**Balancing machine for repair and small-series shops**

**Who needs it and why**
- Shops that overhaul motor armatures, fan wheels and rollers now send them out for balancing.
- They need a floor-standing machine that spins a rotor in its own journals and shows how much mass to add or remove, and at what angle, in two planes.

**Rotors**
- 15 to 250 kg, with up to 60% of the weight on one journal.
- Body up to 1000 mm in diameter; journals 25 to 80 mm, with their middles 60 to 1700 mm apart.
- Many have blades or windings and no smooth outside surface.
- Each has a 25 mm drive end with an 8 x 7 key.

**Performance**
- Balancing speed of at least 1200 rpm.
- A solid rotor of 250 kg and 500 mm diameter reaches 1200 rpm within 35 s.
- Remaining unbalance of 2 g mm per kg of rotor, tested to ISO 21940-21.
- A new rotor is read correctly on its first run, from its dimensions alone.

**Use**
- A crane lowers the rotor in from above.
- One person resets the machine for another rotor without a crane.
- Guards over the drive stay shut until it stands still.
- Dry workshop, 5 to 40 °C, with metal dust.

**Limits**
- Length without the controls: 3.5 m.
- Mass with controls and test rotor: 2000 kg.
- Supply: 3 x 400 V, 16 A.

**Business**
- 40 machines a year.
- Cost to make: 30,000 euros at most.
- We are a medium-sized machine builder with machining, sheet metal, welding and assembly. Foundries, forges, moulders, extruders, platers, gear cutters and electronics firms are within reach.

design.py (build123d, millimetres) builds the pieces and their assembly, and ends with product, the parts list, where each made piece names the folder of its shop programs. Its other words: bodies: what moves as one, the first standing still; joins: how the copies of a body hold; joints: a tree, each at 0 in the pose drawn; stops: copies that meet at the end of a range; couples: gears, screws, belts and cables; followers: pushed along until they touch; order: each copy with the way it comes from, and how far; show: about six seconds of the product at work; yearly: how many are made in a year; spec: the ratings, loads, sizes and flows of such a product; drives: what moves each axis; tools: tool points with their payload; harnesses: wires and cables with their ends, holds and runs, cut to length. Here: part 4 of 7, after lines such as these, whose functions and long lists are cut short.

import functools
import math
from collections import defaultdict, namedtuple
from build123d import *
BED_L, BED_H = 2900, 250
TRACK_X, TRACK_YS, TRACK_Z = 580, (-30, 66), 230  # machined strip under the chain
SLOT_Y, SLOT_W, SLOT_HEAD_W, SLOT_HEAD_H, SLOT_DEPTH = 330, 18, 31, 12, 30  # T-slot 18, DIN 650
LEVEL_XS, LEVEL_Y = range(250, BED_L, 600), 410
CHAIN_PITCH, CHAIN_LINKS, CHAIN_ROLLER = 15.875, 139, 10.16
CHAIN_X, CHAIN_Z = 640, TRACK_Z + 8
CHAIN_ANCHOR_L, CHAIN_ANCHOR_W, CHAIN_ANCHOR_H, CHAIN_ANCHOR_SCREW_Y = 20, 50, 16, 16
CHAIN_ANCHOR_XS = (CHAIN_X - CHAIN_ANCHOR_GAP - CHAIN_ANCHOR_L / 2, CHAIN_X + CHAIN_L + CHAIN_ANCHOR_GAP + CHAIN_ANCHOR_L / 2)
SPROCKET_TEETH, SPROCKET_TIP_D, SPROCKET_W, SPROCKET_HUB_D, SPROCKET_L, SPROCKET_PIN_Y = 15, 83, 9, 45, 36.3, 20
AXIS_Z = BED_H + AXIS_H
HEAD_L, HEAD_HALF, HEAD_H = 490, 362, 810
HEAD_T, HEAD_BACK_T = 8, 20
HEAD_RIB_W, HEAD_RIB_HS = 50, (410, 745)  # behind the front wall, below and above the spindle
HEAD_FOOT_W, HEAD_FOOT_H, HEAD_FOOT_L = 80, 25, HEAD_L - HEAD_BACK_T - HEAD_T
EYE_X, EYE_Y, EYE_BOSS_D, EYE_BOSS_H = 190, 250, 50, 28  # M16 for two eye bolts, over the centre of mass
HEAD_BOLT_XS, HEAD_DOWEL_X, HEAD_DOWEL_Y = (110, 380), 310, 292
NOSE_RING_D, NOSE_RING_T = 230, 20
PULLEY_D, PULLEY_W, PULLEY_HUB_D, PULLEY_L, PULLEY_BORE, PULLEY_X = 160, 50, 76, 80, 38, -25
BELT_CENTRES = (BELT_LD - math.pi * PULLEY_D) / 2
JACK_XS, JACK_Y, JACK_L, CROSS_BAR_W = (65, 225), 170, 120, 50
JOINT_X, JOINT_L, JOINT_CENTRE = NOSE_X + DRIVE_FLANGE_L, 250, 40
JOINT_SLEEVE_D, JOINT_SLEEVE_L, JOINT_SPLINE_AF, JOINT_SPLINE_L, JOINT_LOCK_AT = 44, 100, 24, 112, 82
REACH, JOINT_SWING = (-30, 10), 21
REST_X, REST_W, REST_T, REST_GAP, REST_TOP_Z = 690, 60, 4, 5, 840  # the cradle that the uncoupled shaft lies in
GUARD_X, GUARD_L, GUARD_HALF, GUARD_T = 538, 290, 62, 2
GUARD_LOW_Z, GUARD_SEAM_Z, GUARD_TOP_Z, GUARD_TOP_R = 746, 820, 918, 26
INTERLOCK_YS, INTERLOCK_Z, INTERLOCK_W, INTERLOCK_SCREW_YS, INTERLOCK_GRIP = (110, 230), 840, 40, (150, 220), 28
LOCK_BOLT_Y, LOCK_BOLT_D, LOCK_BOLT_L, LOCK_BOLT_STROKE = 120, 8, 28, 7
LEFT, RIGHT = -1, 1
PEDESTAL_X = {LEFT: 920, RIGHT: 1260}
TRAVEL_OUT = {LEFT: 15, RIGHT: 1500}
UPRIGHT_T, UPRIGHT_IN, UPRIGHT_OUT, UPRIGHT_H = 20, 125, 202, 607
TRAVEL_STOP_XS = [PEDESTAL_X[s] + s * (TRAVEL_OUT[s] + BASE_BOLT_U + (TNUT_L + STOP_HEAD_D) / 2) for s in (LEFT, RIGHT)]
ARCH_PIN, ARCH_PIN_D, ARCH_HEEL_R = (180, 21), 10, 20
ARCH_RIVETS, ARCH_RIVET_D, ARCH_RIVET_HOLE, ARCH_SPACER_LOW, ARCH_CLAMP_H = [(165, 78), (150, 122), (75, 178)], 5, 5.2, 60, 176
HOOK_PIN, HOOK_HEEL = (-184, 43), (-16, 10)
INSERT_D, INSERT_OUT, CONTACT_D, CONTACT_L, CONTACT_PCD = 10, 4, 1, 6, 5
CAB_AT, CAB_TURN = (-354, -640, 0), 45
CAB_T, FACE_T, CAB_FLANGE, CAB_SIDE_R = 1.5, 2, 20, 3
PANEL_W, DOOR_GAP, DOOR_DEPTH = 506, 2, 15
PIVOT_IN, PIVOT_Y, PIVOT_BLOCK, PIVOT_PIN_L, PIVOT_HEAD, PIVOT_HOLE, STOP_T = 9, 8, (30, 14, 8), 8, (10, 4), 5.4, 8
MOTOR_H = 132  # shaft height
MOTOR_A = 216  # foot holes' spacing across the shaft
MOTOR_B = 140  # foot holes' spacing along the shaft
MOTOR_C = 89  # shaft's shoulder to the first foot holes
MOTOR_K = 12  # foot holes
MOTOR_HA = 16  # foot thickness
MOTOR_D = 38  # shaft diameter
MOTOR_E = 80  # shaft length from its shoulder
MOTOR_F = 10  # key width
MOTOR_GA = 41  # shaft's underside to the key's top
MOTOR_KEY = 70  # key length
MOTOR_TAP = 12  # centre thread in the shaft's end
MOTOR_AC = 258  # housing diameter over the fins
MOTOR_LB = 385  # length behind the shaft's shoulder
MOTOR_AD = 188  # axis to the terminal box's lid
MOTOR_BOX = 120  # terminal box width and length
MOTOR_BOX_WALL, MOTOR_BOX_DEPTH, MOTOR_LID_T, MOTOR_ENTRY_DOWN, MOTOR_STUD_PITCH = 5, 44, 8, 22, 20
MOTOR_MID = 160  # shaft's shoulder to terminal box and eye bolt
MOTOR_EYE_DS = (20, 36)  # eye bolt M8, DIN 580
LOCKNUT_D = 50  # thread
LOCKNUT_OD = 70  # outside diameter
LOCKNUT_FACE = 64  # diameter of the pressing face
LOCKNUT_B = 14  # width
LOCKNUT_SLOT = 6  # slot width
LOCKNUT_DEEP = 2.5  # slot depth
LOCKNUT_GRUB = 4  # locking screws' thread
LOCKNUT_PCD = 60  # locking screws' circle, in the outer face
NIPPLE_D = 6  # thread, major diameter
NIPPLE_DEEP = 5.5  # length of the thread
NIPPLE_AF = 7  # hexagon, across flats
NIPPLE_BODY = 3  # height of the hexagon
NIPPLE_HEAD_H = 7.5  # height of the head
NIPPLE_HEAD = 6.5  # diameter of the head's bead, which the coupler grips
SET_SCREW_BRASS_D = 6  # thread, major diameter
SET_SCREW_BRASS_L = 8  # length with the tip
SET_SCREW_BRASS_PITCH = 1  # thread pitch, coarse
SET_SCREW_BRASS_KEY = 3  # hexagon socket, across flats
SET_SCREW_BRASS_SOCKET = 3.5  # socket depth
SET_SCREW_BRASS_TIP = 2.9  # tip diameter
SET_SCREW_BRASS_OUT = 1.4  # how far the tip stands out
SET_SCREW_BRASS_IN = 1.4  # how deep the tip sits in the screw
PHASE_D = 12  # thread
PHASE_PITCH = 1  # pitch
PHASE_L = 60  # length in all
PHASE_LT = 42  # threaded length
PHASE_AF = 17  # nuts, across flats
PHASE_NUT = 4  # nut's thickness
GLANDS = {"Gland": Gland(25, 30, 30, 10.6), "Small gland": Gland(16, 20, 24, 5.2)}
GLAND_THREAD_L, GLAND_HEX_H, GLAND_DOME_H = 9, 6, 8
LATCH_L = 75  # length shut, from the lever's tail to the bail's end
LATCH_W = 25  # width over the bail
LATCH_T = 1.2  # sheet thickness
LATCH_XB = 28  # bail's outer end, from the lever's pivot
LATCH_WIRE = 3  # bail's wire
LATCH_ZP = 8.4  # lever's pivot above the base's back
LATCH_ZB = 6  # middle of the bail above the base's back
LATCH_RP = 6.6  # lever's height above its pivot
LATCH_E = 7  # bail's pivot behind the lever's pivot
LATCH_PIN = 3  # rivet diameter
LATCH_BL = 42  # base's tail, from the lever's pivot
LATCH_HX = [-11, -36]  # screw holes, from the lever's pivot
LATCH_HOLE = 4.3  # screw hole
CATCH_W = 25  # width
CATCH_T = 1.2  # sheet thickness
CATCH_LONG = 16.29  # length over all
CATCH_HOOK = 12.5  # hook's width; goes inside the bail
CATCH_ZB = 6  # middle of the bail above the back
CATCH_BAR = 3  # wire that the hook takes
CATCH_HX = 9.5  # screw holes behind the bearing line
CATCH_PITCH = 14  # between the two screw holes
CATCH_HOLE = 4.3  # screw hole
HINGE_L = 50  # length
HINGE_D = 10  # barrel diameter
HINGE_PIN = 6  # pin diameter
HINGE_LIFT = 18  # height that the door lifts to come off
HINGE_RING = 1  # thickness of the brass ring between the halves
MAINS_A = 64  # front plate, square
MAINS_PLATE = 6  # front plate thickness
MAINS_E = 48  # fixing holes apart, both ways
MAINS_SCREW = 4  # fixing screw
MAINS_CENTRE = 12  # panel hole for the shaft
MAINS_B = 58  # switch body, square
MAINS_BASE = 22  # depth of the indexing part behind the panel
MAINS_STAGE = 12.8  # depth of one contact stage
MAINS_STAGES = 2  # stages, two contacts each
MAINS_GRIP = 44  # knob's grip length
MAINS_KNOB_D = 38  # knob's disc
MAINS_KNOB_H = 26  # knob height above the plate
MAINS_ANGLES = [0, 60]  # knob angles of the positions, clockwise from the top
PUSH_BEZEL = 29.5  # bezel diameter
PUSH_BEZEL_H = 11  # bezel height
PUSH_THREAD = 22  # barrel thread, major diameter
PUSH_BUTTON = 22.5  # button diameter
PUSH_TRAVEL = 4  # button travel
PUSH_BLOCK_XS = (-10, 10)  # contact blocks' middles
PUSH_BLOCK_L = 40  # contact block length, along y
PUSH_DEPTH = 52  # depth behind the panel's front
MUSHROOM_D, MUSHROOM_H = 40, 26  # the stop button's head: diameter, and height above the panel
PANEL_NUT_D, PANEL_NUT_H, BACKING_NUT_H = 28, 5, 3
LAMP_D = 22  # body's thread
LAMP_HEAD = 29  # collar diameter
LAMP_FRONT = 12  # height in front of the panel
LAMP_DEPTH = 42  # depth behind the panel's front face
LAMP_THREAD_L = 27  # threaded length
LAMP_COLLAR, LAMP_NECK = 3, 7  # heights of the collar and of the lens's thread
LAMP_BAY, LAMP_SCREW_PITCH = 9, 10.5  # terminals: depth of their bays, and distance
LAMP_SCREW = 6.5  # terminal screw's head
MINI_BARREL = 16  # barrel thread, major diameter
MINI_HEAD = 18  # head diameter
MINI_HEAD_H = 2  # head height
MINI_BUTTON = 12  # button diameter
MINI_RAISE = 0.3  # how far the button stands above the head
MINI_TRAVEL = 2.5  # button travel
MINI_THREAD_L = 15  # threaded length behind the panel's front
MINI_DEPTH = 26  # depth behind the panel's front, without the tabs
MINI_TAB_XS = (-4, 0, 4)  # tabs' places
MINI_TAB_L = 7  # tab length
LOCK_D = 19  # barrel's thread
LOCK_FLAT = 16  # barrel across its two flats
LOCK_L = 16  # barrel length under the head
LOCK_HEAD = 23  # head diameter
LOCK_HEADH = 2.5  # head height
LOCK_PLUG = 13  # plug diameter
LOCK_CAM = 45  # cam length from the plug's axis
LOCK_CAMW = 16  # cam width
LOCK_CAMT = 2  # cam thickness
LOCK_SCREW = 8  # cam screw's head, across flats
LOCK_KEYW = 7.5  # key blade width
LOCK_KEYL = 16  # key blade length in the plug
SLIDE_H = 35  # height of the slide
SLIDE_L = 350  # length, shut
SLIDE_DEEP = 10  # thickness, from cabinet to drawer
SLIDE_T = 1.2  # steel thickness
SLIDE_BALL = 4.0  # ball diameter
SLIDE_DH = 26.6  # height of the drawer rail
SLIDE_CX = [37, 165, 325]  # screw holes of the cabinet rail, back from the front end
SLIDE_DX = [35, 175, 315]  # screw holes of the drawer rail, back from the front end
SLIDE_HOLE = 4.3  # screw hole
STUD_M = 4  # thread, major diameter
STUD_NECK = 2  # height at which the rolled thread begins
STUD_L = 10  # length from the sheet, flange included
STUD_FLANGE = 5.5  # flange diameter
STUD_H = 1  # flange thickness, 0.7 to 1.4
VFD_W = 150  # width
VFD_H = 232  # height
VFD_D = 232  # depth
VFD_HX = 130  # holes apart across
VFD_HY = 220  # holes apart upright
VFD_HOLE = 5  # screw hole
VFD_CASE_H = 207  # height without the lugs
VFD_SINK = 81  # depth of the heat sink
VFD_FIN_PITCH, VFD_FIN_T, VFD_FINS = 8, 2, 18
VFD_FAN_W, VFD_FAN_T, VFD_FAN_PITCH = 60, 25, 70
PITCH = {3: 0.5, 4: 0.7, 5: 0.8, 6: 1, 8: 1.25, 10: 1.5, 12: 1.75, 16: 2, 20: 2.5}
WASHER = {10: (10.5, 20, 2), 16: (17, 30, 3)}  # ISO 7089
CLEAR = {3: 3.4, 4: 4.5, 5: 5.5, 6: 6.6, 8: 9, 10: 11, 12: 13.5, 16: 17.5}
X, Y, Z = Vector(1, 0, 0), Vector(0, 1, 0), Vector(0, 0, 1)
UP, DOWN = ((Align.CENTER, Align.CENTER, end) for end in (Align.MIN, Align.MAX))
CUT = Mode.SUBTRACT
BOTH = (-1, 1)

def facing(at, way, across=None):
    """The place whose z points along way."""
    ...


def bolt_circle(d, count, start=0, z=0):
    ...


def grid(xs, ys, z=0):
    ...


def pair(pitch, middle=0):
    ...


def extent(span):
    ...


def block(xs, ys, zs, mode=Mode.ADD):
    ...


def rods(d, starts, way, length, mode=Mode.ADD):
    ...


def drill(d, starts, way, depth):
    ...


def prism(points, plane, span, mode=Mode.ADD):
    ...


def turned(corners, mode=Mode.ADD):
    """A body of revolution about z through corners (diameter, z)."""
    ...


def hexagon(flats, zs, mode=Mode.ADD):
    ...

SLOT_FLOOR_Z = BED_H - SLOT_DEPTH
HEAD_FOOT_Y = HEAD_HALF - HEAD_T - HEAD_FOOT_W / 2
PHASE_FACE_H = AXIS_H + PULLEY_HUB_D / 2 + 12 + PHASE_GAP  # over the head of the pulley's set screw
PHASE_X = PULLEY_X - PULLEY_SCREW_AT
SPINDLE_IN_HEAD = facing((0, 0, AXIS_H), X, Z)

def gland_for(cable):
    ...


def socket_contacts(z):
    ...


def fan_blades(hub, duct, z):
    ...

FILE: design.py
# Bought units

MOTOR_BOX_AT = facing((-MOTOR_MID, MOTOR_LID_T - MOTOR_AD, MOTOR_H), -Y, -Z)  # its rim, which faces the headstock's far opening
MOTOR_ENTRY = facing((0, -MOTOR_BOX / 2, -MOTOR_ENTRY_DOWN), -Y)
MOTOR_STUDS = grid([(k - 1.5) * MOTOR_STUD_PITCH for k in range(4)], [30], -MOTOR_ENTRY_DOWN - 2)  # U1, V1, W1 and earth
MOTOR_LID_SCREWS = grid(pair(MOTOR_BOX - 12), pair(MOTOR_BOX - 12))


def on_its_feet(part):
    return part.moved(Plane(origin=(0, 0, MOTOR_H), x_dir=(0, 1, 0), z_dir=(1, 0, 0)).location)  # drawn upright, then laid on its feet


def motor_terminal_box():
    with BuildPart() as box:
        Box(MOTOR_BOX, MOTOR_BOX, MOTOR_BOX_DEPTH + 36, align=DOWN)
        with BuildSketch():
            RectangleRounded(MOTOR_BOX - 2 * MOTOR_BOX_WALL, MOTOR_BOX - 2 * MOTOR_BOX_WALL, 20)
        extrude(amount=-MOTOR_BOX_DEPTH, mode=CUT)
        block(pair(4 * MOTOR_STUD_PITCH), pair(24, MOTOR_STUDS[0][1]), (-MOTOR_BOX_DEPTH, MOTOR_STUDS[0][2]))  # terminal board
        rods(5, MOTOR_STUDS, Z, 12)
        drill(GLANDS["Gland"].d, [MOTOR_ENTRY.position], Y, MOTOR_BOX_WALL)
        drill(4, MOTOR_LID_SCREWS, -Z, 12)
    return box.part


def make_motor_housing():
    front, back = -0.14 * MOTOR_AC, -MOTOR_LB + 0.4 * MOTOR_AC  # the finned part
    with BuildPart() as housing:
        with Locations((0, 0, front)):
            Cylinder(MOTOR_AC * 0.44, front - back, align=DOWN)
            Cylinder(MOTOR_AC * 0.48, MOTOR_AC * 0.12, align=DOWN)  # front shield
            Cylinder(MOTOR_AC * 0.46, MOTOR_AC * 0.09, align=UP)
            Cylinder(MOTOR_AC * 0.2, -front - 1, align=UP)  # bearing seat
        long = MOTOR_B + 3 * MOTOR_K
        with Locations((0, -MOTOR_H, -MOTOR_C - MOTOR_B / 2)):
            with Locations((MOTOR_A / 2 + 1.4 * MOTOR_K, 0, 0)):
                Box(MOTOR_A / 2 + 1.4 * MOTOR_K - 0.26 * MOTOR_AC, MOTOR_HA, long, align=(Align.MAX, Align.MIN, Align.CENTER))  # feet
            with Locations((-MOTOR_A / 2 - 1.4 * MOTOR_K, 0, 0)):
                Box(MOTOR_A / 2 + 1.4 * MOTOR_K - 0.26 * MOTOR_AC, MOTOR_HA, long, align=(Align.MIN, Align.MIN, Align.CENTER))
            with Locations((0.3 * MOTOR_AC, 0, 0), (-0.3 * MOTOR_AC, 0, 0)):
                Box(0.08 * MOTOR_AC, MOTOR_H - 0.25 * MOTOR_AC, long, align=(Align.CENTER, Align.MIN, Align.CENTER))
        with Locations(*[Location((x, -MOTOR_H, z), (90, 0, 0)) for x in (-MOTOR_A / 2, MOTOR_A / 2) for z in (-MOTOR_C, -MOTOR_C - MOTOR_B)]):
            Cylinder(MOTOR_K / 2, 3 * MOTOR_HA, mode=CUT)
        Cylinder(MOTOR_D / 2 + 0.1, 3 * MOTOR_LB, mode=CUT)
        with Locations((0, 0, (front + back) / 2)):
            Cylinder(0.22 * MOTOR_AC + 0.5, (front - back) / 2 + 6, mode=CUT)  # the rotor's room
        with BuildSketch(Plane.XY.offset(front)):
            with PolarLocations(MOTOR_AC * 0.45, 36):
                Rectangle(MOTOR_AC * 0.1, MOTOR_AC * 0.018)
        extrude(amount=back - front)  # cooling fins
    laid, box, (bore, outside), top = on_its_feet(housing.part), motor_terminal_box(), MOTOR_EYE_DS, MOTOR_H + MOTOR_AC / 2 + 8
    with BuildPart() as whole:
        add(laid)
        with Locations(MOTOR_BOX_AT):
            add(box)
        rods(bore, [(-MOTOR_MID, 0, top)], -Z, 30)
        with Locations(facing((-MOTOR_MID, 0, top + bore / 2 + 2), X)):
            Torus((bore + outside) / 4, (outside - bore) / 4)
    return whole.part


def make_motor_lid():
    with BuildPart() as lid:
        block(pair(MOTOR_BOX + 4), pair(MOTOR_BOX + 4), (0, MOTOR_LID_T))
        drill(CLEAR[4], MOTOR_LID_SCREWS, Z, MOTOR_LID_T)
    return lid.part


def make_motor_cowl():
    with BuildPart() as cowl:
        with Locations((0, 0, -MOTOR_LB)):
            Cylinder(MOTOR_AC / 2, MOTOR_AC * 0.4, align=UP)
        fillet(cowl.edges().group_by(Axis.Z)[0], MOTOR_AC * 0.05)
        with Locations((0, 0, 3 - MOTOR_LB)):
            Cylinder(MOTOR_AC * 0.47, MOTOR_AC, align=UP, mode=CUT)
        with BuildSketch(Plane.XY.offset(-MOTOR_LB)):
            for k in (0.36, 0.3, 0.24, 0.18, 0.12):
                Circle(MOTOR_AC * (k + 0.018))
                Circle(MOTOR_AC * (k - 0.018), mode=CUT)
            with PolarLocations(0, 3):
                Rectangle(MOTOR_AC, MOTOR_AC * 0.04, mode=CUT)  # spokes
        extrude(amount=4, mode=CUT)  # air grille
    return on_its_feet(cowl.part)


def make_motor_shaft():
    with BuildPart() as shaft:
        with Locations((0, 0, MOTOR_E)):
            Cylinder(MOTOR_D / 2, MOTOR_E + MOTOR_LB - 0.1 * MOTOR_AC, align=DOWN)
        chamfer(shaft.edges().group_by(Axis.Z)[-1], MOTOR_D * 0.05)
        with Locations((0, MOTOR_GA - MOTOR_D / 2, MOTOR_E / 2)):
            Box(MOTOR_F, MOTOR_D / 2, MOTOR_KEY, align=(Align.CENTER, Align.MAX, Align.CENTER))  # key
        with Locations((0, 0, MOTOR_E)):
            Cylinder(MOTOR_TAP / 2, 4 * MOTOR_TAP, mode=CUT)
        with Locations((0, 0, 0.13 * MOTOR_AC - MOTOR_LB / 2)):
            Cylinder(0.22 * MOTOR_AC, MOTOR_LB / 2 - 0.27 * MOTOR_AC)  # rotor
        with Locations((0, 0, -MOTOR_LB + 0.2 * MOTOR_AC)):
            Cylinder(MOTOR_AC * 0.1, MOTOR_AC * 0.16)  # fan
            with PolarLocations(MOTOR_AC * 0.22, 7):
                Box(MOTOR_AC * 0.28, 3, MOTOR_AC * 0.16)
    return on_its_feet(shaft.part)


def make_spindle_lock_nut():
    with BuildPart() as nut:
        Cylinder(LOCKNUT_OD / 2, LOCKNUT_B, align=UP)
        chamfer(nut.edges().group_by(Axis.Z)[0], (LOCKNUT_OD - LOCKNUT_FACE) / 2)
        Cylinder(LOCKNUT_D / 2, 3 * LOCKNUT_B, mode=CUT)
        with PolarLocations(LOCKNUT_OD / 2, 4, 45):  # for a lock nut socket, which goes over the spindle's tail into the housing
            Box(2 * LOCKNUT_DEEP, LOCKNUT_SLOT, 3 * LOCKNUT_B, mode=CUT)
        with Locations(*bolt_circle(LOCKNUT_PCD, 4, z=LOCKNUT_B)):
            Cylinder(LOCKNUT_GRUB / 2, 1, mode=CUT)  # locking screws, a little sunk
            Cylinder(LOCKNUT_GRUB / 4, 5, mode=CUT)
    return nut.part


def make_grease_nipple():
    h, top = NIPPLE_BODY, NIPPLE_BODY + NIPPLE_HEAD_H
    with BuildPart() as nipple:
        with BuildSketch():
            RegularPolygon(NIPPLE_AF / 2, 6, major_radius=False, rotation=30)
        extrude(amount=h)
        turned([(0, -NIPPLE_DEEP), (NIPPLE_D - 1.2, -NIPPLE_DEEP), (NIPPLE_D, 0.6 - NIPPLE_DEEP), (NIPPLE_D, h), (4.9, h + 1.4), (4.9, h + 2.8), (NIPPLE_HEAD, h + 3.8), (NIPPLE_HEAD, h + 4.9),
                (3.2, top), (2, top), (2, top - 0.5), (0, top - 0.5)])
        with Locations((0, 0, top - 0.9)):
            Sphere(0.9)  # the ball that closes it
        drill(2.5, [(0, 0, -NIPPLE_DEEP)], Z, NIPPLE_DEEP + h)
    return nipple.part

def make_set_screw_brass_screw():
    up = (Align.CENTER, Align.CENTER, Align.MIN)
    with BuildPart() as screw:
        with Locations((0, 0, SET_SCREW_BRASS_OUT)):
            Cylinder(SET_SCREW_BRASS_D / 2, SET_SCREW_BRASS_L - SET_SCREW_BRASS_OUT, align=up)
        chamfer(screw.edges().filter_by(GeomType.CIRCLE), 0.6 * SET_SCREW_BRASS_PITCH)
        with Locations((0, 0, SET_SCREW_BRASS_OUT)):
            Cylinder(SET_SCREW_BRASS_TIP / 2, SET_SCREW_BRASS_IN, align=up, mode=Mode.SUBTRACT)
        with BuildSketch(Plane.XY.offset(SET_SCREW_BRASS_L)):
            RegularPolygon(SET_SCREW_BRASS_KEY / 2, 6, major_radius=False)
        extrude(amount=-SET_SCREW_BRASS_SOCKET, mode=Mode.SUBTRACT)
    return screw.part


def make_set_screw_brass_tip():
    with BuildPart() as tip:
        Cylinder(SET_SCREW_BRASS_TIP / 2, SET_SCREW_BRASS_OUT + SET_SCREW_BRASS_IN, align=(Align.CENTER, Align.CENTER, Align.MIN))
        chamfer(tip.edges().sort_by(Axis.Z)[0], 0.08 * SET_SCREW_BRASS_TIP)
    return tip.part


def make_phase_sensor():
    waist, mouth, end = PHASE_D - 1.4 * PHASE_PITCH, PHASE_D - 2.4, -PHASE_L
    with BuildPart() as barrel:
        turned([(0, 0), (PHASE_D, 0), (PHASE_D, -PHASE_LT), (waist, -PHASE_LT), (waist, end + 10), (PHASE_D, end + 10), (PHASE_D, end), (mouth, end), (mouth, end + 6), (0, end + 6)])
        rods(CONTACT_D, socket_contacts(end + 1)[:4], Z, 5)  # plug M12, IEC 61076-2-101
    return barrel.part


def make_thin_nut():
    with BuildPart() as nut:
        hexagon(PHASE_AF, (0, PHASE_NUT))
        Hole(PHASE_D / 2)
    return nut.part


def make_gland_body(name):
    d, flats, high, _ = GLANDS[name]
    with BuildPart() as body:
        hexagon(flats, (0, GLAND_HEX_H))
        rods(d, [(0, 0, -GLAND_THREAD_L)], Z, GLAND_THREAD_L + high - GLAND_DOME_H)
        Hole(d / 2 - 3.5)
        drill(d - 4, [(0, 0, GLAND_HEX_H)], Z, high)
    return body.part


def make_gland_seal(name):
    d, _, high, cable = GLANDS[name]
    with BuildPart() as seal:
        turned([(cable, GLAND_HEX_H), (d - 4, GLAND_HEX_H), (d - 4, high - 6), (d - 7, high - 2), (cable, high - 2)])
    return seal.part


def make_gland_dome_nut(name):
    d, flats, high, _ = GLANDS[name]
    with BuildPart() as nut:
        hexagon(flats, (GLAND_HEX_H + 2, high - 10))
        turned([(0, high - 10), (flats - 0.5, high - 10), (flats - 0.5, high, 4), (0, high)])
        turned([(0, 0), (d, 0), (d, high - 7), (d - 4, high - 6), (d - 7, high - 2), (d - 7, high), (0, high)], CUT)  # its cone squeezes the seal
    return nut.part


def make_gland_locknut():
    d, flats, *_ = GLANDS["Gland"]
    with BuildPart() as nut:
        hexagon(flats + 2, (0, GLAND_HEX_H))
        Hole(d / 2)
    return nut.part


def make_latch_base():
    lever = LATCH_W - 2 * LATCH_WIRE - 2  # width over the lever
    wide = lever - 2 * LATCH_T - 0.3
    ear = LATCH_RP - LATCH_T - 0.3
    with BuildPart() as base:
        with Locations(((ear - LATCH_BL) / 2, 0, LATCH_T / 2)):
            Box(LATCH_BL + ear, wide, LATCH_T)
        fillet(base.edges().filter_by(Axis.Z).group_by(Axis.X)[0], wide / 3)
        with BuildSketch(Plane.XZ):  # two ears, bent up, carry the pivot
            with Locations((0, LATCH_ZP)):
                Circle(ear)
            with Locations((0, LATCH_ZP / 2)):
                Rectangle(2 * ear, LATCH_ZP)
        extrude(amount=wide / 2, both=True)
        with Locations((0, 0, LATCH_T + 50)):
            Box(3 * ear, wide - 2 * LATCH_T, 100, mode=CUT)
        with Locations(*[(x, 0, LATCH_T) for x in LATCH_HX]):
            Hole(LATCH_HOLE / 2)
        with Locations(Location((0, 0, LATCH_ZP), (90, 0, 0))):
            Cylinder(LATCH_PIN / 2, lever + 1.4)  # the rivet
        for side in BOTH:
            with Locations(Location((0, side * (lever / 2 + 0.4), LATCH_ZP), (90, 0, 0))):
                Cylinder(LATCH_PIN * 0.8, 0.6)
    return base.part


def make_latch_lever():
    wide = LATCH_W - 2 * LATCH_WIRE - 2
    top = LATCH_ZP + LATCH_RP
    tail = LATCH_XB - LATCH_L
    with BuildPart() as lever:
        with BuildSketch(Plane.XZ):  # the flanges, deep at the pivots
            with Locations((0, LATCH_ZP)):
                Circle(LATCH_RP)
            with Locations((-LATCH_E, LATCH_ZB)):
                Circle(LATCH_WIRE / 2 + LATCH_T)
            with Locations((0.72 * tail, top - LATCH_T)):
                Circle(LATCH_T)
            make_hull()
        extrude(amount=wide / 2, both=True)
        with Locations((tail / 2, 0, top - LATCH_T - 50)):
            Box(4 * LATCH_L, wide - 2 * LATCH_T, 100, mode=CUT)
        with Locations((50, 0, top)):
            Box(100, wide - 2 * LATCH_T, 4 * LATCH_T, mode=CUT)
        with BuildSketch(Plane.XZ):  # the finger tab, bent up a little
            Polygon((0.7 * tail, top - LATCH_T), (0.85 * tail, top - LATCH_T), (tail, top + LATCH_T), (tail, top + 2 * LATCH_T), (0.85 * tail, top), (0.7 * tail, top), align=None)
        extrude(amount=wide / 2, both=True)
        fillet(lever.edges().filter_by(Axis.Z).group_by(Axis.X)[0], wide / 7)
        with Locations(Location((0, 0, LATCH_ZP), (90, 0, 0))):
            Cylinder(LATCH_PIN / 2 + 0.05, 2 * wide, mode=CUT)
        with Locations(Location((-LATCH_E, 0, LATCH_ZB), (90, 0, 0))):
            Cylinder(LATCH_WIRE / 2 + 0.05, 2 * wide, mode=CUT)
    return lever.part


def make_latch_bail():
    y = (LATCH_W - LATCH_WIRE) / 2
    back = -LATCH_E - LATCH_WIRE / 2
    with BuildPart() as bail:
        with BuildLine():
            path = FilletPolyline((back, -y, LATCH_ZB), (LATCH_XB - LATCH_WIRE / 2, -y, LATCH_ZB), (LATCH_XB - LATCH_WIRE / 2, y, LATCH_ZB), (back, y, LATCH_ZB), radius=1.3 * LATCH_WIRE)
        with BuildSketch(Plane((back, -y, LATCH_ZB), x_dir=(0, 1, 0), z_dir=(1, 0, 0))):
            Circle(LATCH_WIRE / 2)
        sweep(path=path)
        for side in BOTH:  # the ends turn in, through the lever's flanges
            with Locations(Location((-LATCH_E, side * (LATCH_W / 2 - LATCH_WIRE - 1 - LATCH_T + y) / 2, LATCH_ZB), (90, 0, 0))):
                Cylinder(LATCH_WIRE / 2, y - (LATCH_W / 2 - LATCH_WIRE - 1 - LATCH_T))
    return bail.part


def make_catch_plate():
    rear = CATCH_LONG - CATCH_T
    top = CATCH_ZB + 0.75 * CATCH_BAR  # where the hook starts to curl over the bail
    with BuildPart() as plate:
        with Locations(((rear + 0.2) / 2, 0, CATCH_T / 2)):
            Box(rear - 0.2, CATCH_W, CATCH_T)
        fillet(plate.edges().filter_by(Axis.Z), 1.5 * CATCH_T)
        with BuildSketch(Plane.XZ):  # the hook, bent up from the plate
            with Locations((-CATCH_T / 2, top / 2 + CATCH_T / 2)):
                Rectangle(CATCH_T, top - CATCH_T)
            with Locations((0, CATCH_T)):
                Circle(CATCH_T)
            with Locations((CATCH_BAR, top)):
                Circle(CATCH_BAR + CATCH_T)
                Circle(CATCH_BAR, mode=CUT)
            with Locations((CATCH_BAR + 50, top)):
                Rectangle(100, 6 * CATCH_BAR, mode=CUT)
            with Locations((CATCH_BAR / 2, top - 1.5 * CATCH_BAR)):
                Rectangle(CATCH_BAR, 3 * CATCH_BAR, mode=CUT)
            with Locations((CATCH_T, CATCH_T / 2)):
                Rectangle(2 * CATCH_T, CATCH_T)
        extrude(amount=CATCH_HOOK / 2, both=True)
        with Locations((CATCH_HX, -CATCH_PITCH / 2, CATCH_T), (CATCH_HX, CATCH_PITCH / 2, CATCH_T)):
            Hole(CATCH_HOLE / 2)
    return plate.part


def hinge_barrel(side):
    """Half a barrel with its rounded end; side -1 is the lower half."""
    long = (HINGE_L - HINGE_RING) / 2
    with BuildPart() as half:
        with Locations(Location((0, side * (HINGE_L - long) / 2, HINGE_D / 2), (90, 0, 0))):
            Cylinder(HINGE_D / 2, long)
        fillet(half.edges().filter_by(GeomType.CIRCLE).sort_by(lambda e: side * e.center().Y)[-1], HINGE_D * 0.36)
    return half.part


def make_hinge_lower_half():
    with BuildPart() as half:
        add(hinge_barrel(-1))
        with Locations(Location((0, (HINGE_LIFT - HINGE_RING) / 2, HINGE_D / 2), (90, 0, 0))):
            Cylinder(HINGE_PIN / 2, HINGE_LIFT + HINGE_RING)
        chamfer(half.edges().filter_by(GeomType.CIRCLE).sort_by(Axis.Y)[-1], HINGE_PIN * 0.15)
    return half.part


def make_hinge_upper_half():
    with BuildPart() as half:
        add(hinge_barrel(1))
        with Locations(Location((0, HINGE_LIFT / 2, HINGE_D / 2), (90, 0, 0))):
            Cylinder(HINGE_PIN / 2 + 0.1, HINGE_LIFT + 2, mode=CUT)
    return half.part


def make_hinge_ring():
    with BuildPart() as ring:
        with Locations(Location((0, 0, HINGE_D / 2), (90, 0, 0))):
            Cylinder(HINGE_D / 2, HINGE_RING - 0.04)
            Cylinder(HINGE_PIN / 2 + 0.1, HINGE_RING, mode=CUT)
    return ring.part


def make_mains_plate():
    with BuildPart() as plate:
        with Locations((0, 0, MAINS_PLATE / 2)):
            Box(MAINS_A, MAINS_A, MAINS_PLATE)
        fillet(plate.edges().filter_by(Axis.Z), 3)
        fillet(plate.edges().group_by(Axis.Z)[-1], 1)
        with Locations((0, 0, MAINS_PLATE)):
            Cylinder(MAINS_KNOB_D / 2 + 0.5, 3, mode=CUT)  # the knob's seat
            for a in MAINS_ANGLES:  # a mark for each position
                with Locations(Location((0, 0, 0), (0, 0, -a))):
                    with Locations((0, MAINS_KNOB_D / 2 + 2.8, 0)):
                        Box(1, 3, 0.8, mode=CUT)
        Cylinder(MAINS_CENTRE / 2 - 1, 4 * MAINS_PLATE, mode=CUT)
        with GridLocations(MAINS_E, MAINS_E, 2, 2):
            Cylinder(MAINS_SCREW / 2 + 0.1, 4 * MAINS_PLATE, mode=CUT)
            with Locations((0, 0, MAINS_PLATE)):
                Cylinder(MAINS_SCREW + 0.1, 5, mode=CUT)
    return plate.part


def make_mains_body():
    with BuildPart() as body:
        with Locations((0, 0, -FACE_T - MAINS_BASE / 2)):
            Box(MAINS_B, MAINS_B, MAINS_BASE)
        fillet(body.edges().filter_by(Axis.Z), 4)
        for k in range(MAINS_STAGES):
            z = -FACE_T - MAINS_BASE - k * MAINS_STAGE
            with BuildSketch(Plane.XY.offset(z)):
                RectangleRounded(MAINS_B - 3, MAINS_B - 3, 2)
            extrude(amount=-0.6)
            with BuildSketch(Plane.XY.offset(z - 0.6)):
                RectangleRounded(MAINS_B, MAINS_B - 3, 2)
            extrude(amount=0.6 - MAINS_STAGE)
            with Locations(*[(x * MAINS_B / 2, y * MAINS_B / 4, z - MAINS_STAGE / 2) for x in BOTH for y in BOTH]):
                Box(9, 0.2 * MAINS_B, MAINS_STAGE - 2.6, mode=CUT)  # room for the wires
        with BuildSketch(Plane.XY.offset(-FACE_T - MAINS_BASE - MAINS_STAGES * MAINS_STAGE)):
            RectangleRounded(MAINS_B - 6, MAINS_B - 6, 3)
        extrude(amount=-2)
        with Locations((0, 0, -FACE_T)):
            Cylinder(MAINS_CENTRE / 2 - 2, 2 * MAINS_PLATE + 1, mode=CUT)  # the shaft's socket
            with GridLocations(MAINS_E, MAINS_E, 2, 2):
                Cylinder(MAINS_SCREW / 2 + 0.03, 24, mode=CUT)  # threads for the fixing screws, 12 deep
    return body.part


def make_mains_knob():
    with BuildPart() as knob:
        with Locations((0, 0, MAINS_PLATE + 1)):
            Cylinder(MAINS_KNOB_D / 2, 4.6)
        with BuildSketch(Plane.XY.offset(MAINS_PLATE + 3)):
            SlotOverall(MAINS_GRIP, 0.27 * MAINS_KNOB_D, rotation=90)
        extrude(amount=MAINS_KNOB_H - 3, taper=3)
        fillet(knob.edges().group_by(Axis.Z)[-1], 1)
        with Locations((0, 0.3 * MAINS_GRIP, MAINS_PLATE + MAINS_KNOB_H)):
            Box(1.2, 0.3 * MAINS_GRIP, 0.8, mode=CUT)  # pointer line
        with Locations((0, 0, -FACE_T / 2)):
            Cylinder(MAINS_CENTRE / 2 - 2.1, 2 * MAINS_PLATE + FACE_T)  # shaft into the switch
    return knob.part


def make_push_barrel():
    with BuildPart() as barrel:
        turned([(0, -18), (PUSH_THREAD, -18), (PUSH_THREAD, 0), (PUSH_BEZEL, 0), (PUSH_BEZEL, PUSH_BEZEL_H - 2.2), (PUSH_BEZEL - 4.4, PUSH_BEZEL_H), (PUSH_BUTTON + 0.3, PUSH_BEZEL_H), (PUSH_BUTTON + 0.3, 1), (0, 1)])
        block(pair(3), pair(2.4, PUSH_THREAD / 2), (-1.6, 0))  # key for the notch in the panel
    return barrel.part


def make_push_button():
    with BuildPart() as button:
        turned([(0, 1.2 + PUSH_TRAVEL), (PUSH_BUTTON, 1.2 + PUSH_TRAVEL), (PUSH_BUTTON, PUSH_BEZEL_H, 0.8), (0, PUSH_BEZEL_H)])
    return button.part


def make_stop_mushroom():
    low = PUSH_BEZEL_H + PUSH_TRAVEL + 0.5  # clear of the bezel when it is pressed
    with BuildPart() as mushroom:
        turned([(0, 1.2 + PUSH_TRAVEL), (PUSH_BUTTON, 1.2 + PUSH_TRAVEL), (PUSH_BUTTON, low), (MUSHROOM_D, low), (MUSHROOM_D, MUSHROOM_H, 4), (0, MUSHROOM_H)])
    return mushroom.part


def make_panel_nut():
    with BuildPart() as nut:
        with BuildSketch(Plane.XY.offset(-FACE_T)):
            Circle(PANEL_NUT_D / 2)
            with PolarLocations(PANEL_NUT_D / 2, 12):
                Circle(1, mode=CUT)  # grips for the ring spanner
            Circle(PUSH_THREAD / 2 + 0.05, mode=CUT)
        extrude(amount=-PANEL_NUT_H)
    return nut.part


def make_push_contacts(blocks):
    screws = grid(PUSH_BLOCK_XS[:blocks], pair(PUSH_BLOCK_L - 12), -PUSH_DEPTH)
    with BuildPart() as contacts:
        with BuildSketch(Plane.XY.offset(-14)):
            RectangleRounded(30, PUSH_BLOCK_L, 2)  # collar that clips on the barrel
        extrude(amount=-10)
        drill(PUSH_THREAD + 0.1, [(0, 0, -14)], -Z, 4)
        for x in PUSH_BLOCK_XS[:blocks]:
            block(pair(9.6, x), pair(PUSH_BLOCK_L - 2), (-PUSH_DEPTH, -24))
        drill(6.6, screws, Z, 4)
        with Locations(*screws), Locations((0, 0, 1.8)):
            Cylinder(2.8, 2.4, align=UP)
            Box(6, 0.8, 1.2, align=UP, mode=CUT)
    return contacts.part


def make_lamp_body():
    screws = grid(pair(LAMP_SCREW_PITCH), [0], LAMP_BAY - LAMP_DEPTH)
    with BuildPart() as body:
        turned([(0, -LAMP_DEPTH), (LAMP_D - 2, -LAMP_DEPTH), (LAMP_D - 2, -LAMP_THREAD_L), (LAMP_D, -LAMP_THREAD_L), (LAMP_D, 0), (LAMP_HEAD - 1, 0), (LAMP_HEAD - 1, 1), (LAMP_HEAD, 1),
                (LAMP_HEAD, LAMP_COLLAR), (LAMP_D, LAMP_COLLAR), (LAMP_D, LAMP_NECK), (0, LAMP_NECK)])
        for s in BOTH:  # a bay for each terminal, with a wall between
            block((s, s * LAMP_D), pair(0.62 * LAMP_D), (-LAMP_DEPTH, LAMP_BAY - LAMP_DEPTH), CUT)
        rods(LAMP_SCREW, screws, -Z, 4)
        with Locations(*screws):
            Box(LAMP_SCREW + 0.5, LAMP_SCREW + 2, 2)  # clamping plates
            with Locations((0, 0, -4)):
                Box(LAMP_SCREW, 0.8, 2.4, mode=CUT)
    return body.part


def make_lamp_lens():
    with BuildPart() as lens:  # it screws on the body's neck
        turned([(LAMP_D, LAMP_COLLAR), (LAMP_HEAD - 2, LAMP_COLLAR), (LAMP_HEAD - 2, LAMP_FRONT, 3.5), (0, LAMP_FRONT), (0, LAMP_FRONT - 2), (LAMP_D, LAMP_FRONT - 2, 1.5)])
    return lens.part


def make_mini_body():
    floor, tabs = MINI_HEAD_H - 2.6 - MINI_TRAVEL, grid(MINI_TAB_XS, [0], -MINI_DEPTH - MINI_TAB_L)
    with BuildPart() as body:
        turned([(0, -MINI_DEPTH), (MINI_BARREL - 2, -MINI_DEPTH), (MINI_BARREL - 2, -MINI_THREAD_L), (MINI_BARREL, -MINI_THREAD_L), (MINI_BARREL, 0), (MINI_HEAD, 0), (MINI_HEAD, MINI_HEAD_H - 0.8),
                (MINI_HEAD - 1.6, MINI_HEAD_H), (MINI_BUTTON + 0.2, MINI_HEAD_H), (MINI_BUTTON + 0.2, floor), (0, floor)])
        with Locations(*tabs):
            Box(0.5, 2.8, MINI_TAB_L, align=UP)
        drill(1.2, [(x - 0.5, y, z + 2) for x, y, z in tabs], X, 1)
    return body.part


def make_mini_button():
    low, top = MINI_HEAD_H - 2.5, MINI_HEAD_H + MINI_RAISE
    with BuildPart() as button:
        turned([(0, low), (MINI_BUTTON, low), (MINI_BUTTON, top, 0.25), (0, top)])
    return button.part


def make_backing_nut(d, flats, panel):
    with BuildPart() as nut:
        hexagon(flats, (-panel - BACKING_NUT_H, -panel))
        Hole(d / 2 + 0.04)
    return nut.part


def make_lock_barrel():
    with BuildPart() as barrel:
        rods(LOCK_D, [(0, 0, 0)], -Z, LOCK_L)
        Box(LOCK_D, LOCK_FLAT, 2 * LOCK_L, mode=Mode.INTERSECT)
        turned([(0, 0), (LOCK_HEAD, 0), (LOCK_HEAD, LOCK_HEADH - 1), (LOCK_HEAD - 2, LOCK_HEADH), (0, LOCK_HEADH)])
        Hole(LOCK_PLUG / 2 + 0.05)
    return barrel.part


def make_lock_plug():
    root, r = -LOCK_L - 0.2, LOCK_CAMW / 2
    with BuildPart() as plug:
        rods(LOCK_PLUG, [(0, 0, root)], Z, LOCK_HEADH - root)
        block(pair(2.3), pair(LOCK_KEYW + 0.3), (LOCK_HEADH - LOCK_KEYL - 0.5, LOCK_HEADH), CUT)  # keyway
        rods(LOCK_CAMW, [(0, 0, root)], -Z, LOCK_CAMT)
        prism([(0, -r), (LOCK_CAM, -r, 3), (LOCK_CAM, r, 3), (0, r)], Plane.XY, (root - LOCK_CAMT, root))
        hexagon(LOCK_SCREW, (root - 5.5, root))  # the cam's screw
    return plug.part


def runner_rail(height, web, lip, hem, back, front):
    low = min(web, lip)
    with BuildPart() as rail:
        with BuildSketch(Plane.YZ.offset(back)):
            with Locations((0, low)):
                Rectangle(height, abs(lip - web), align=(Align.CENTER, Align.MIN))
            with Locations((0, low + (SLIDE_T if web < lip else -SLIDE_T))):
                Rectangle(height - 2 * SLIDE_T - 2 * hem, abs(lip - web), align=(Align.CENTER, Align.MIN), mode=CUT)
            with Locations((0, (web + lip) / 2)):
                Rectangle(height - 2 * SLIDE_T, abs(lip - web) - 2 * SLIDE_T, mode=CUT)  # the edges turn in over the balls
        extrude(amount=front - back)
        fillet(rail.edges().filter_by(Axis.X).group_by(Axis.Z)[0 if web < lip else -1], SLIDE_T)
    return rail.part


def make_slide_cabinet_rail():
    with BuildPart() as rail:
        add(runner_rail(SLIDE_H, 0, SLIDE_DEEP - 0.8, 1.5, -SLIDE_L, 0))
        with Locations(*[Location((-SLIDE_L / 2, s * (SLIDE_H + SLIDE_DH - 2 * SLIDE_T) / 4, 5.8), (0, 90, 0)) for s in BOTH]):
            Cylinder(SLIDE_BALL / 2, SLIDE_L + 1, mode=CUT)  # the balls' tracks
        with Locations(*[Location((-0.14 * SLIDE_L, s * (SLIDE_H + SLIDE_DH - 2 * SLIDE_T) / 4, 5.8), (0, 90, 0)) for s in BOTH]):
            Cylinder(SLIDE_BALL / 2, 0.25 * SLIDE_L)  # the rows of balls, drawn as bars
        with Locations((-SLIDE_L + SLIDE_T / 2, 0, 0)):
            Box(SLIDE_T, SLIDE_H / 3, SLIDE_DEEP - 2, align=UP)  # the stop at the back
        with Locations(*[(-x, 0, SLIDE_T) for x in SLIDE_CX]):
            Hole(SLIDE_HOLE / 2)
        with BuildSketch():
            with Locations(*[(-x - 16, 0) for x in SLIDE_CX[:2]]):
                SlotOverall(10, SLIDE_HOLE, rotation=90)
        extrude(amount=SLIDE_T, mode=CUT)  # to set the height
    return rail.part


def make_slide_drawer_rail():
    with BuildPart() as rail:
        add(runner_rail(SLIDE_DH, SLIDE_DEEP, 3.2, 0, 3 - SLIDE_L, 0))
        with Locations(*[Location((-SLIDE_L / 2, s * (SLIDE_H + SLIDE_DH - 2 * SLIDE_T) / 4, 5.8), (0, 90, 0)) for s in BOTH]):
            Cylinder(SLIDE_BALL / 2 + 0.05, SLIDE_L + 1, mode=CUT)
        with Locations(*[(-x, 0, SLIDE_DEEP) for x in SLIDE_DX]):
            Hole(SLIDE_HOLE / 2)
    return rail.part


def make_weld_stud():
    neck = STUD_M - 0.5
    with BuildPart() as stud:
        turned([(0, 0), (STUD_FLANGE, 0), (STUD_FLANGE, STUD_H - 0.25), (STUD_FLANGE - 0.5, STUD_H), (neck, STUD_H), (neck, STUD_NECK), (STUD_M, STUD_NECK), (STUD_M, STUD_L - 0.4), (STUD_M - 0.8, STUD_L), (0, STUD_L)])
    return stud.part


VFD_FANS = [facing((x, VFD_CASE_H / 2 - VFD_FAN_T, VFD_SINK / 2), Y) for x in pair(VFD_FAN_PITCH)]


def make_vfd_sink():
    with BuildPart() as sink:
        Box(VFD_W, VFD_H, 3, align=UP)  # back plate
        Box(VFD_W, VFD_CASE_H, VFD_SINK, align=UP)
        with Locations((0, -VFD_FAN_T, 6)), GridLocations(VFD_FIN_PITCH, 0, VFD_FINS, 1):
            Box(VFD_FIN_PITCH - VFD_FIN_T, VFD_CASE_H, VFD_SINK - 12, align=UP, mode=CUT)  # air ways between the fins
        with Locations(*VFD_FANS):
            Box(VFD_FAN_W, VFD_FAN_W, VFD_FAN_T, align=UP, mode=CUT)
        drill(VFD_HOLE, grid(pair(VFD_HX), pair(VFD_HY)), Z, 3)
    return sink.part


def make_vfd_fan():
    with BuildPart() as fan:
        with BuildSketch():
            RectangleRounded(VFD_FAN_W, VFD_FAN_W, 4)
            Circle(VFD_FAN_W / 2 - 1.5, mode=CUT)
            Circle(VFD_FAN_W / 4)
        extrude(amount=VFD_FAN_T)
        with Locations((0, 0, VFD_FAN_T)), PolarLocations(0, 2, angular_range=180):
            Box(VFD_FAN_W, 3, 3, align=DOWN)  # struts that hold the motor
        fan_blades(VFD_FAN_W / 2, VFD_FAN_W - 3, VFD_FAN_T / 2 - 1)
    return fan.part


def make_vfd_housing():
    face = VFD_D - 2
    with BuildPart() as housing:
        block(pair(VFD_W), pair(VFD_CASE_H), (VFD_SINK, face))
        fillet(housing.edges().filter_by(Axis.Y).group_by(Axis.Z)[-1], 4)
        with Locations(*grid([0], pair(VFD_CASE_H), (VFD_SINK + VFD_D) / 2)), GridLocations(VFD_W / 8, 0, 6, 1):
            Box(7.5, 4, 75, mode=CUT)  # vents
        block(pair(70), (4, 87), (face, VFD_D))  # keypad
        block(pair(50), (56, 76), (VFD_D - 0.8, VFD_D), CUT)  # display
        with Locations((0, 29, VFD_D)), GridLocations(18, 14, 3, 3):
            Box(13, 9, 1.5, align=UP)  # keys
        block(pair(VFD_W - 15), (-42, -41), (face - 1, face), CUT)  # terminal cover's edge
    return housing.part


# Layout: each module places its copies, names its joints and gives its steps of assembly

PLACES, BODIES = defaultdict(list), defaultdict(list, frame=[])
JOINS, JOINTS, STOPS, COUPLES, FOLLOWERS, HARNESSES = [], [], [], [], [], []
HAND, ENDS = {LEFT: "left", RIGHT: "right"}, ("front", "rear")
HEAD = Pos(0, 0, BED_H)
SPINDLE = HEAD * SPINDLE_IN_HEAD
MOTOR_Z = AXIS_Z - BELT_CENTRES
MOTOR_AT = Location((PULLEY_X, 0, MOTOR_Z - MOTOR_H), (0, 0, 180))
TERMINAL_BOX_AT = MOTOR_AT * MOTOR_BOX_AT
PHASE_SENSOR_AT, INTERLOCK_AT = facing((PHASE_X, 0, BED_H + PHASE_FACE_H), -Z), Pos(HEAD_L, 0, INTERLOCK_Z)
CABINET = Location(CAB_AT, (0, 0, CAB_TURN))
OVER = Rot(180, 0, 0)
MM_PER_DEGREE = SPROCKET_TEETH * CHAIN_PITCH / 360
NEAREST = PEDESTAL_X[RIGHT] - PEDESTAL_X[LEFT] - 10  # until the heads of the clamp bolts meet
TRAVEL = {LEFT: (-TRAVEL_OUT[LEFT], NEAREST + TRAVEL_OUT[RIGHT]), RIGHT: (-NEAREST, TRAVEL_OUT[RIGHT])}


def swing_to(corner, off):
    """Degrees until a face that stands off from its pivot meets a corner, given along the face's normal and across it."""
    return round(math.degrees(math.atan2(corner[1], corner[0]) + math.acos(off / math.hypot(*corner))), 1)


ARCH_OPEN = swing_to((UPRIGHT_OUT - ARCH_PIN[0], ARCH_PIN[1]), ARCH_HEEL_R)
DOOR_OPEN = swing_to((PIVOT_Y, PIVOT_IN + DOOR_GAP), PIVOT_Y)
HOOK_OPEN = round(math.degrees(math.asin((ARCH_SPACER_LOW - HOOK_PIN[1]) / math.hypot(*HOOK_HEEL)) - math.atan2(HOOK_HEEL[1], -HOOK_HEEL[0])), 1)
HOOD_OPEN = round(180 + 2 * math.degrees(math.atan(HINGE_D / 2 / (GUARD_SEAM_Z - GUARD_LOW_Z - 2 * GUARD_T))), 1)
UNLOCKED, UNLATCHED = {"hood lock": LOCK_BOLT_STROKE}, {"latch lever": 130, "latch bail": 160}
UNCLAMPED = {f"{hand} {end} clamp": 180 for hand in HAND.values() for end in ENDS}
UNCOUPLED = {"rotor lock": 720, "reach lock": 180, "reach": REACH[0]}
REST_PLAY = extent([math.sqrt((JOINT_SLEEVE_D / 2 + gap) ** 2 - (AXIS_Z - REST_TOP_Z) ** 2) for gap in (0, REST_GAP)])  # sideways, to the cradle's horns
SHAFT_DROOP, SHAFT_ASIDE = (round(math.degrees(math.atan(gap / (REST_X + REST_T - JOINT_X - JOINT_CENTRE))) - 0.05, 1) for gap in (REST_GAP, REST_PLAY))
DROOPED = {"sleeve": SHAFT_DROOP, "far cross": JOINT_SWING}
UNHOOKED, ARCHES_OPEN = ({f"{hand} {name}": angle for hand in HAND.values()} for name, angle in (("hook", HOOK_OPEN), ("arch", ARCH_OPEN)))


def put(piece, places, body="frame"):
    """Places copies of a piece on a body, and gives their names."""
    places = [places] if isinstance(places, Location) else list(places)
    names = [f"{piece}-{len(PLACES[piece]) + k + 1}" for k in range(len(places))]
    PLACES[piece] += places
    BODIES[body] += names
    return names


def put_unit(name, parts, place, body="frame"):
    return [put(f"{name} {part}", place, body)[0] for part in parts]


def each(place, points):
    return [place * Pos(p) for p in points]


def spot(place, *point):
    return (place * Pos(*point)).position


def way_of(place, way=Z):
    return spot(place, way) - place.position


def listed(vector):
    return [round(v, 5) + 0.0 for v in Vector(vector)]


def route(*moves):
    return [listed(move) for move in moves]


def step(copies, way=None, travel=None, **words):
    return {"put": copies, **({"from": listed(way), "travel": travel} if way is not None else {}), **words}


def group(name, steps, way=None, travel=None, **words):
    return [{"group": name, "steps": steps}, step(["@" + name], way, travel, **words)]


def join(how, copies, others):
    JOINS.extend([a, b, how] for a in copies for b in others)


def joint(name, kind, on, at, axis, span=None, stops=(), **words):
    """A joint that moves the body of its own name; stops are the pairs that meet at the ends of span."""
    JOINTS.append({"name": name, "type": kind, "on": on, "moves": name, "at": listed(at), "axis": listed(axis), **({"range": list(span)} if span else {}), **words})
    STOPS.extend({"joint": name, "at": end, "between": between} for end, between in zip(span or (), stops) if between)


def clamp_screw(piece, name, on, place, d, presses, free=180):
    """A screw or lever that is turned back to set something free."""
    screw = put(piece, place, name)
    joint(name, "screw", on, place.position, way_of(place), (0, free), [screw + presses], pitch=PITCH[d])  # its working turn; it can be screwed right out
    return screw


def draw_clamp(screw, anchor, name, on, place, anchor_at, d, sides):
    """A screw or lever nut that draws a T-nut or bolt toward it; sides are the copies that the anchor and the screw bear on."""
    draw = f"{name} anchor"
    anchor = put(anchor, anchor_at, draw)
    joint(draw, "slide", on, place.position, -way_of(place), (0, PITCH[d] / 2), [anchor + sides[:1]], after={name: 180}, holds_by=anchor + sides[:1])
    return clamp_screw(screw, name, draw, place, d, sides[1:]) + anchor


def clamp_lever(lever, bolt, name, on, place, grip, sides):
    """A lever nut on a square-necked bolt."""
    out = way_of(place)
    return draw_clamp(lever, bolt, name, on, place, facing(place.position - out * grip, -out), 10, sides)


def put_socket(place, body="frame"):
    """Its shell, and the insulating insert with the contacts."""
    return put("Signal socket", place, body) + put("Socket insert", place, body)


def put_gland(cable, place):
    """Its step, and the hold that its seal gives."""
    name = gland_for(cable)
    parts = put_unit(name, ("body", "seal", "dome nut"), place)
    return step(parts, way_of(place), 30), {"by": parts[1], "at": listed(spot(place, 0, 0, GLANDS[name].high / 2)), "along": listed(way_of(place))}


def lay_out_bed():
    bed = put("Bed", Pos())
    chain = put("Travel chain", Pos(CHAIN_X, 0, CHAIN_Z))
    feet = put("Levelling foot", map(Pos, grid(LEVEL_XS, pair(2 * LEVEL_Y))))
    steps = [step(bed), step(feet, -Z, 60), step(put("Cap screw M8x12", Pos(TRAVEL_STOP_XS[0], -SLOT_Y, SLOT_FLOOR_Z)), Z, 60)]
    ends = [step(chain)]
    for s, x in zip(BOTH, CHAIN_ANCHOR_XS):
        ends += [step(put("Chain anchor", Pos(x, 0, TRACK_Z)), s * X, 40), step(put("Nut M8", facing((x + s * CHAIN_ANCHOR_L / 2, 0, CHAIN_Z), s * X)), s * X, 20)]
    screws = put("Cap screw M6x20", map(Pos, grid(CHAIN_ANCHOR_XS, pair(2 * CHAIN_ANCHOR_SCREW_Y), TRACK_Z + CHAIN_ANCHOR_H - 6.5)))
    return [*steps, *group("chain", ends, Z, 60), step(screws, Z, 40)]


def lay_out_headstock():
    front, back, near, far = (put(f"Headstock {wall}", HEAD) for wall in ("front", "back", "near side", "far side"))
    ribs = put("Headstock rib", [HEAD * Pos(HEAD_L - HEAD_T - HEAD_RIB_W / 2, 0, h) for h in HEAD_RIB_HS])
    ring = put("Nose ring", SPINDLE * Pos(0, 0, HEAD_L - HEAD_T - NOSE_RING_T))
    feet = put("Headstock foot", [HEAD * Pos(0, s * HEAD_FOOT_Y, HEAD_FOOT_H / 2) * Rot(90 - 90 * s, 0, 0) for s in BOTH])
    bars = put("Cross bar", each(HEAD, grid(JACK_XS, [0], HEAD_FOOT_H - HEAD_BACK_T)))
    top = put("Headstock top", HEAD * Pos(0, 0, HEAD_H - HEAD_T))
    join("weld", ring + ribs + feet + top, front)  # MAG, the corners dressed flush; relieved, then milled and bored as one
    for wall, foot in zip((near, far), feet):
        join("weld", front + ribs + [foot] + back + top, wall)
    join("weld", bars + back, feet)
    bosses = put("Lifting boss", each(HEAD, grid([EYE_X], pair(2 * EYE_Y), HEAD_H - HEAD_T - EYE_BOSS_H)))
    join("weld", back + bosses, top)
    weldment = [step(front), step(ring, -X, 60), step(ribs, -X, 60), step(near, -Y, 60), step(far, Y, 60), step(feet, -Z, 60), step(bars, -Z, 60), step(back, -X, 60),
                *group("headstock top", [step(top), step(bosses, -Z, 30)], Z, 60)]
    steps = [step(put("T-nut", each(HEAD, grid(HEAD_BOLT_XS, pair(2 * SLOT_Y), SLOT_HEAD_H - SLOT_DEPTH))), -X, 450), *group("headstock", weldment, Z, 100)]
    for s in BOTH:  # through the service openings
        seats, way_in = grid(HEAD_BOLT_XS, [s * SLOT_Y], HEAD_FOOT_H), route(Z * 160, Y * s * 150)
        dowel = put("Dowel 10x40", HEAD * Pos(HEAD_DOWEL_X, s * HEAD_DOWEL_Y, HEAD_FOOT_H - 40))
        join("press", dowel, ["Bed-1"])
        washers, screws = put("Washer M16", each(HEAD, seats)), put("Cap screw M16x55", each(HEAD * Pos(0, 0, WASHER[16][2]), seats))
        steps += [step(names, path=way_in) for names in (dowel, washers, screws)]
    return [*steps, step(put("Set screw M16x30", each(HEAD, grid([EYE_X], pair(2 * EYE_Y), HEAD_H))), Z, 40)]  # they plug the eye bolts' threads
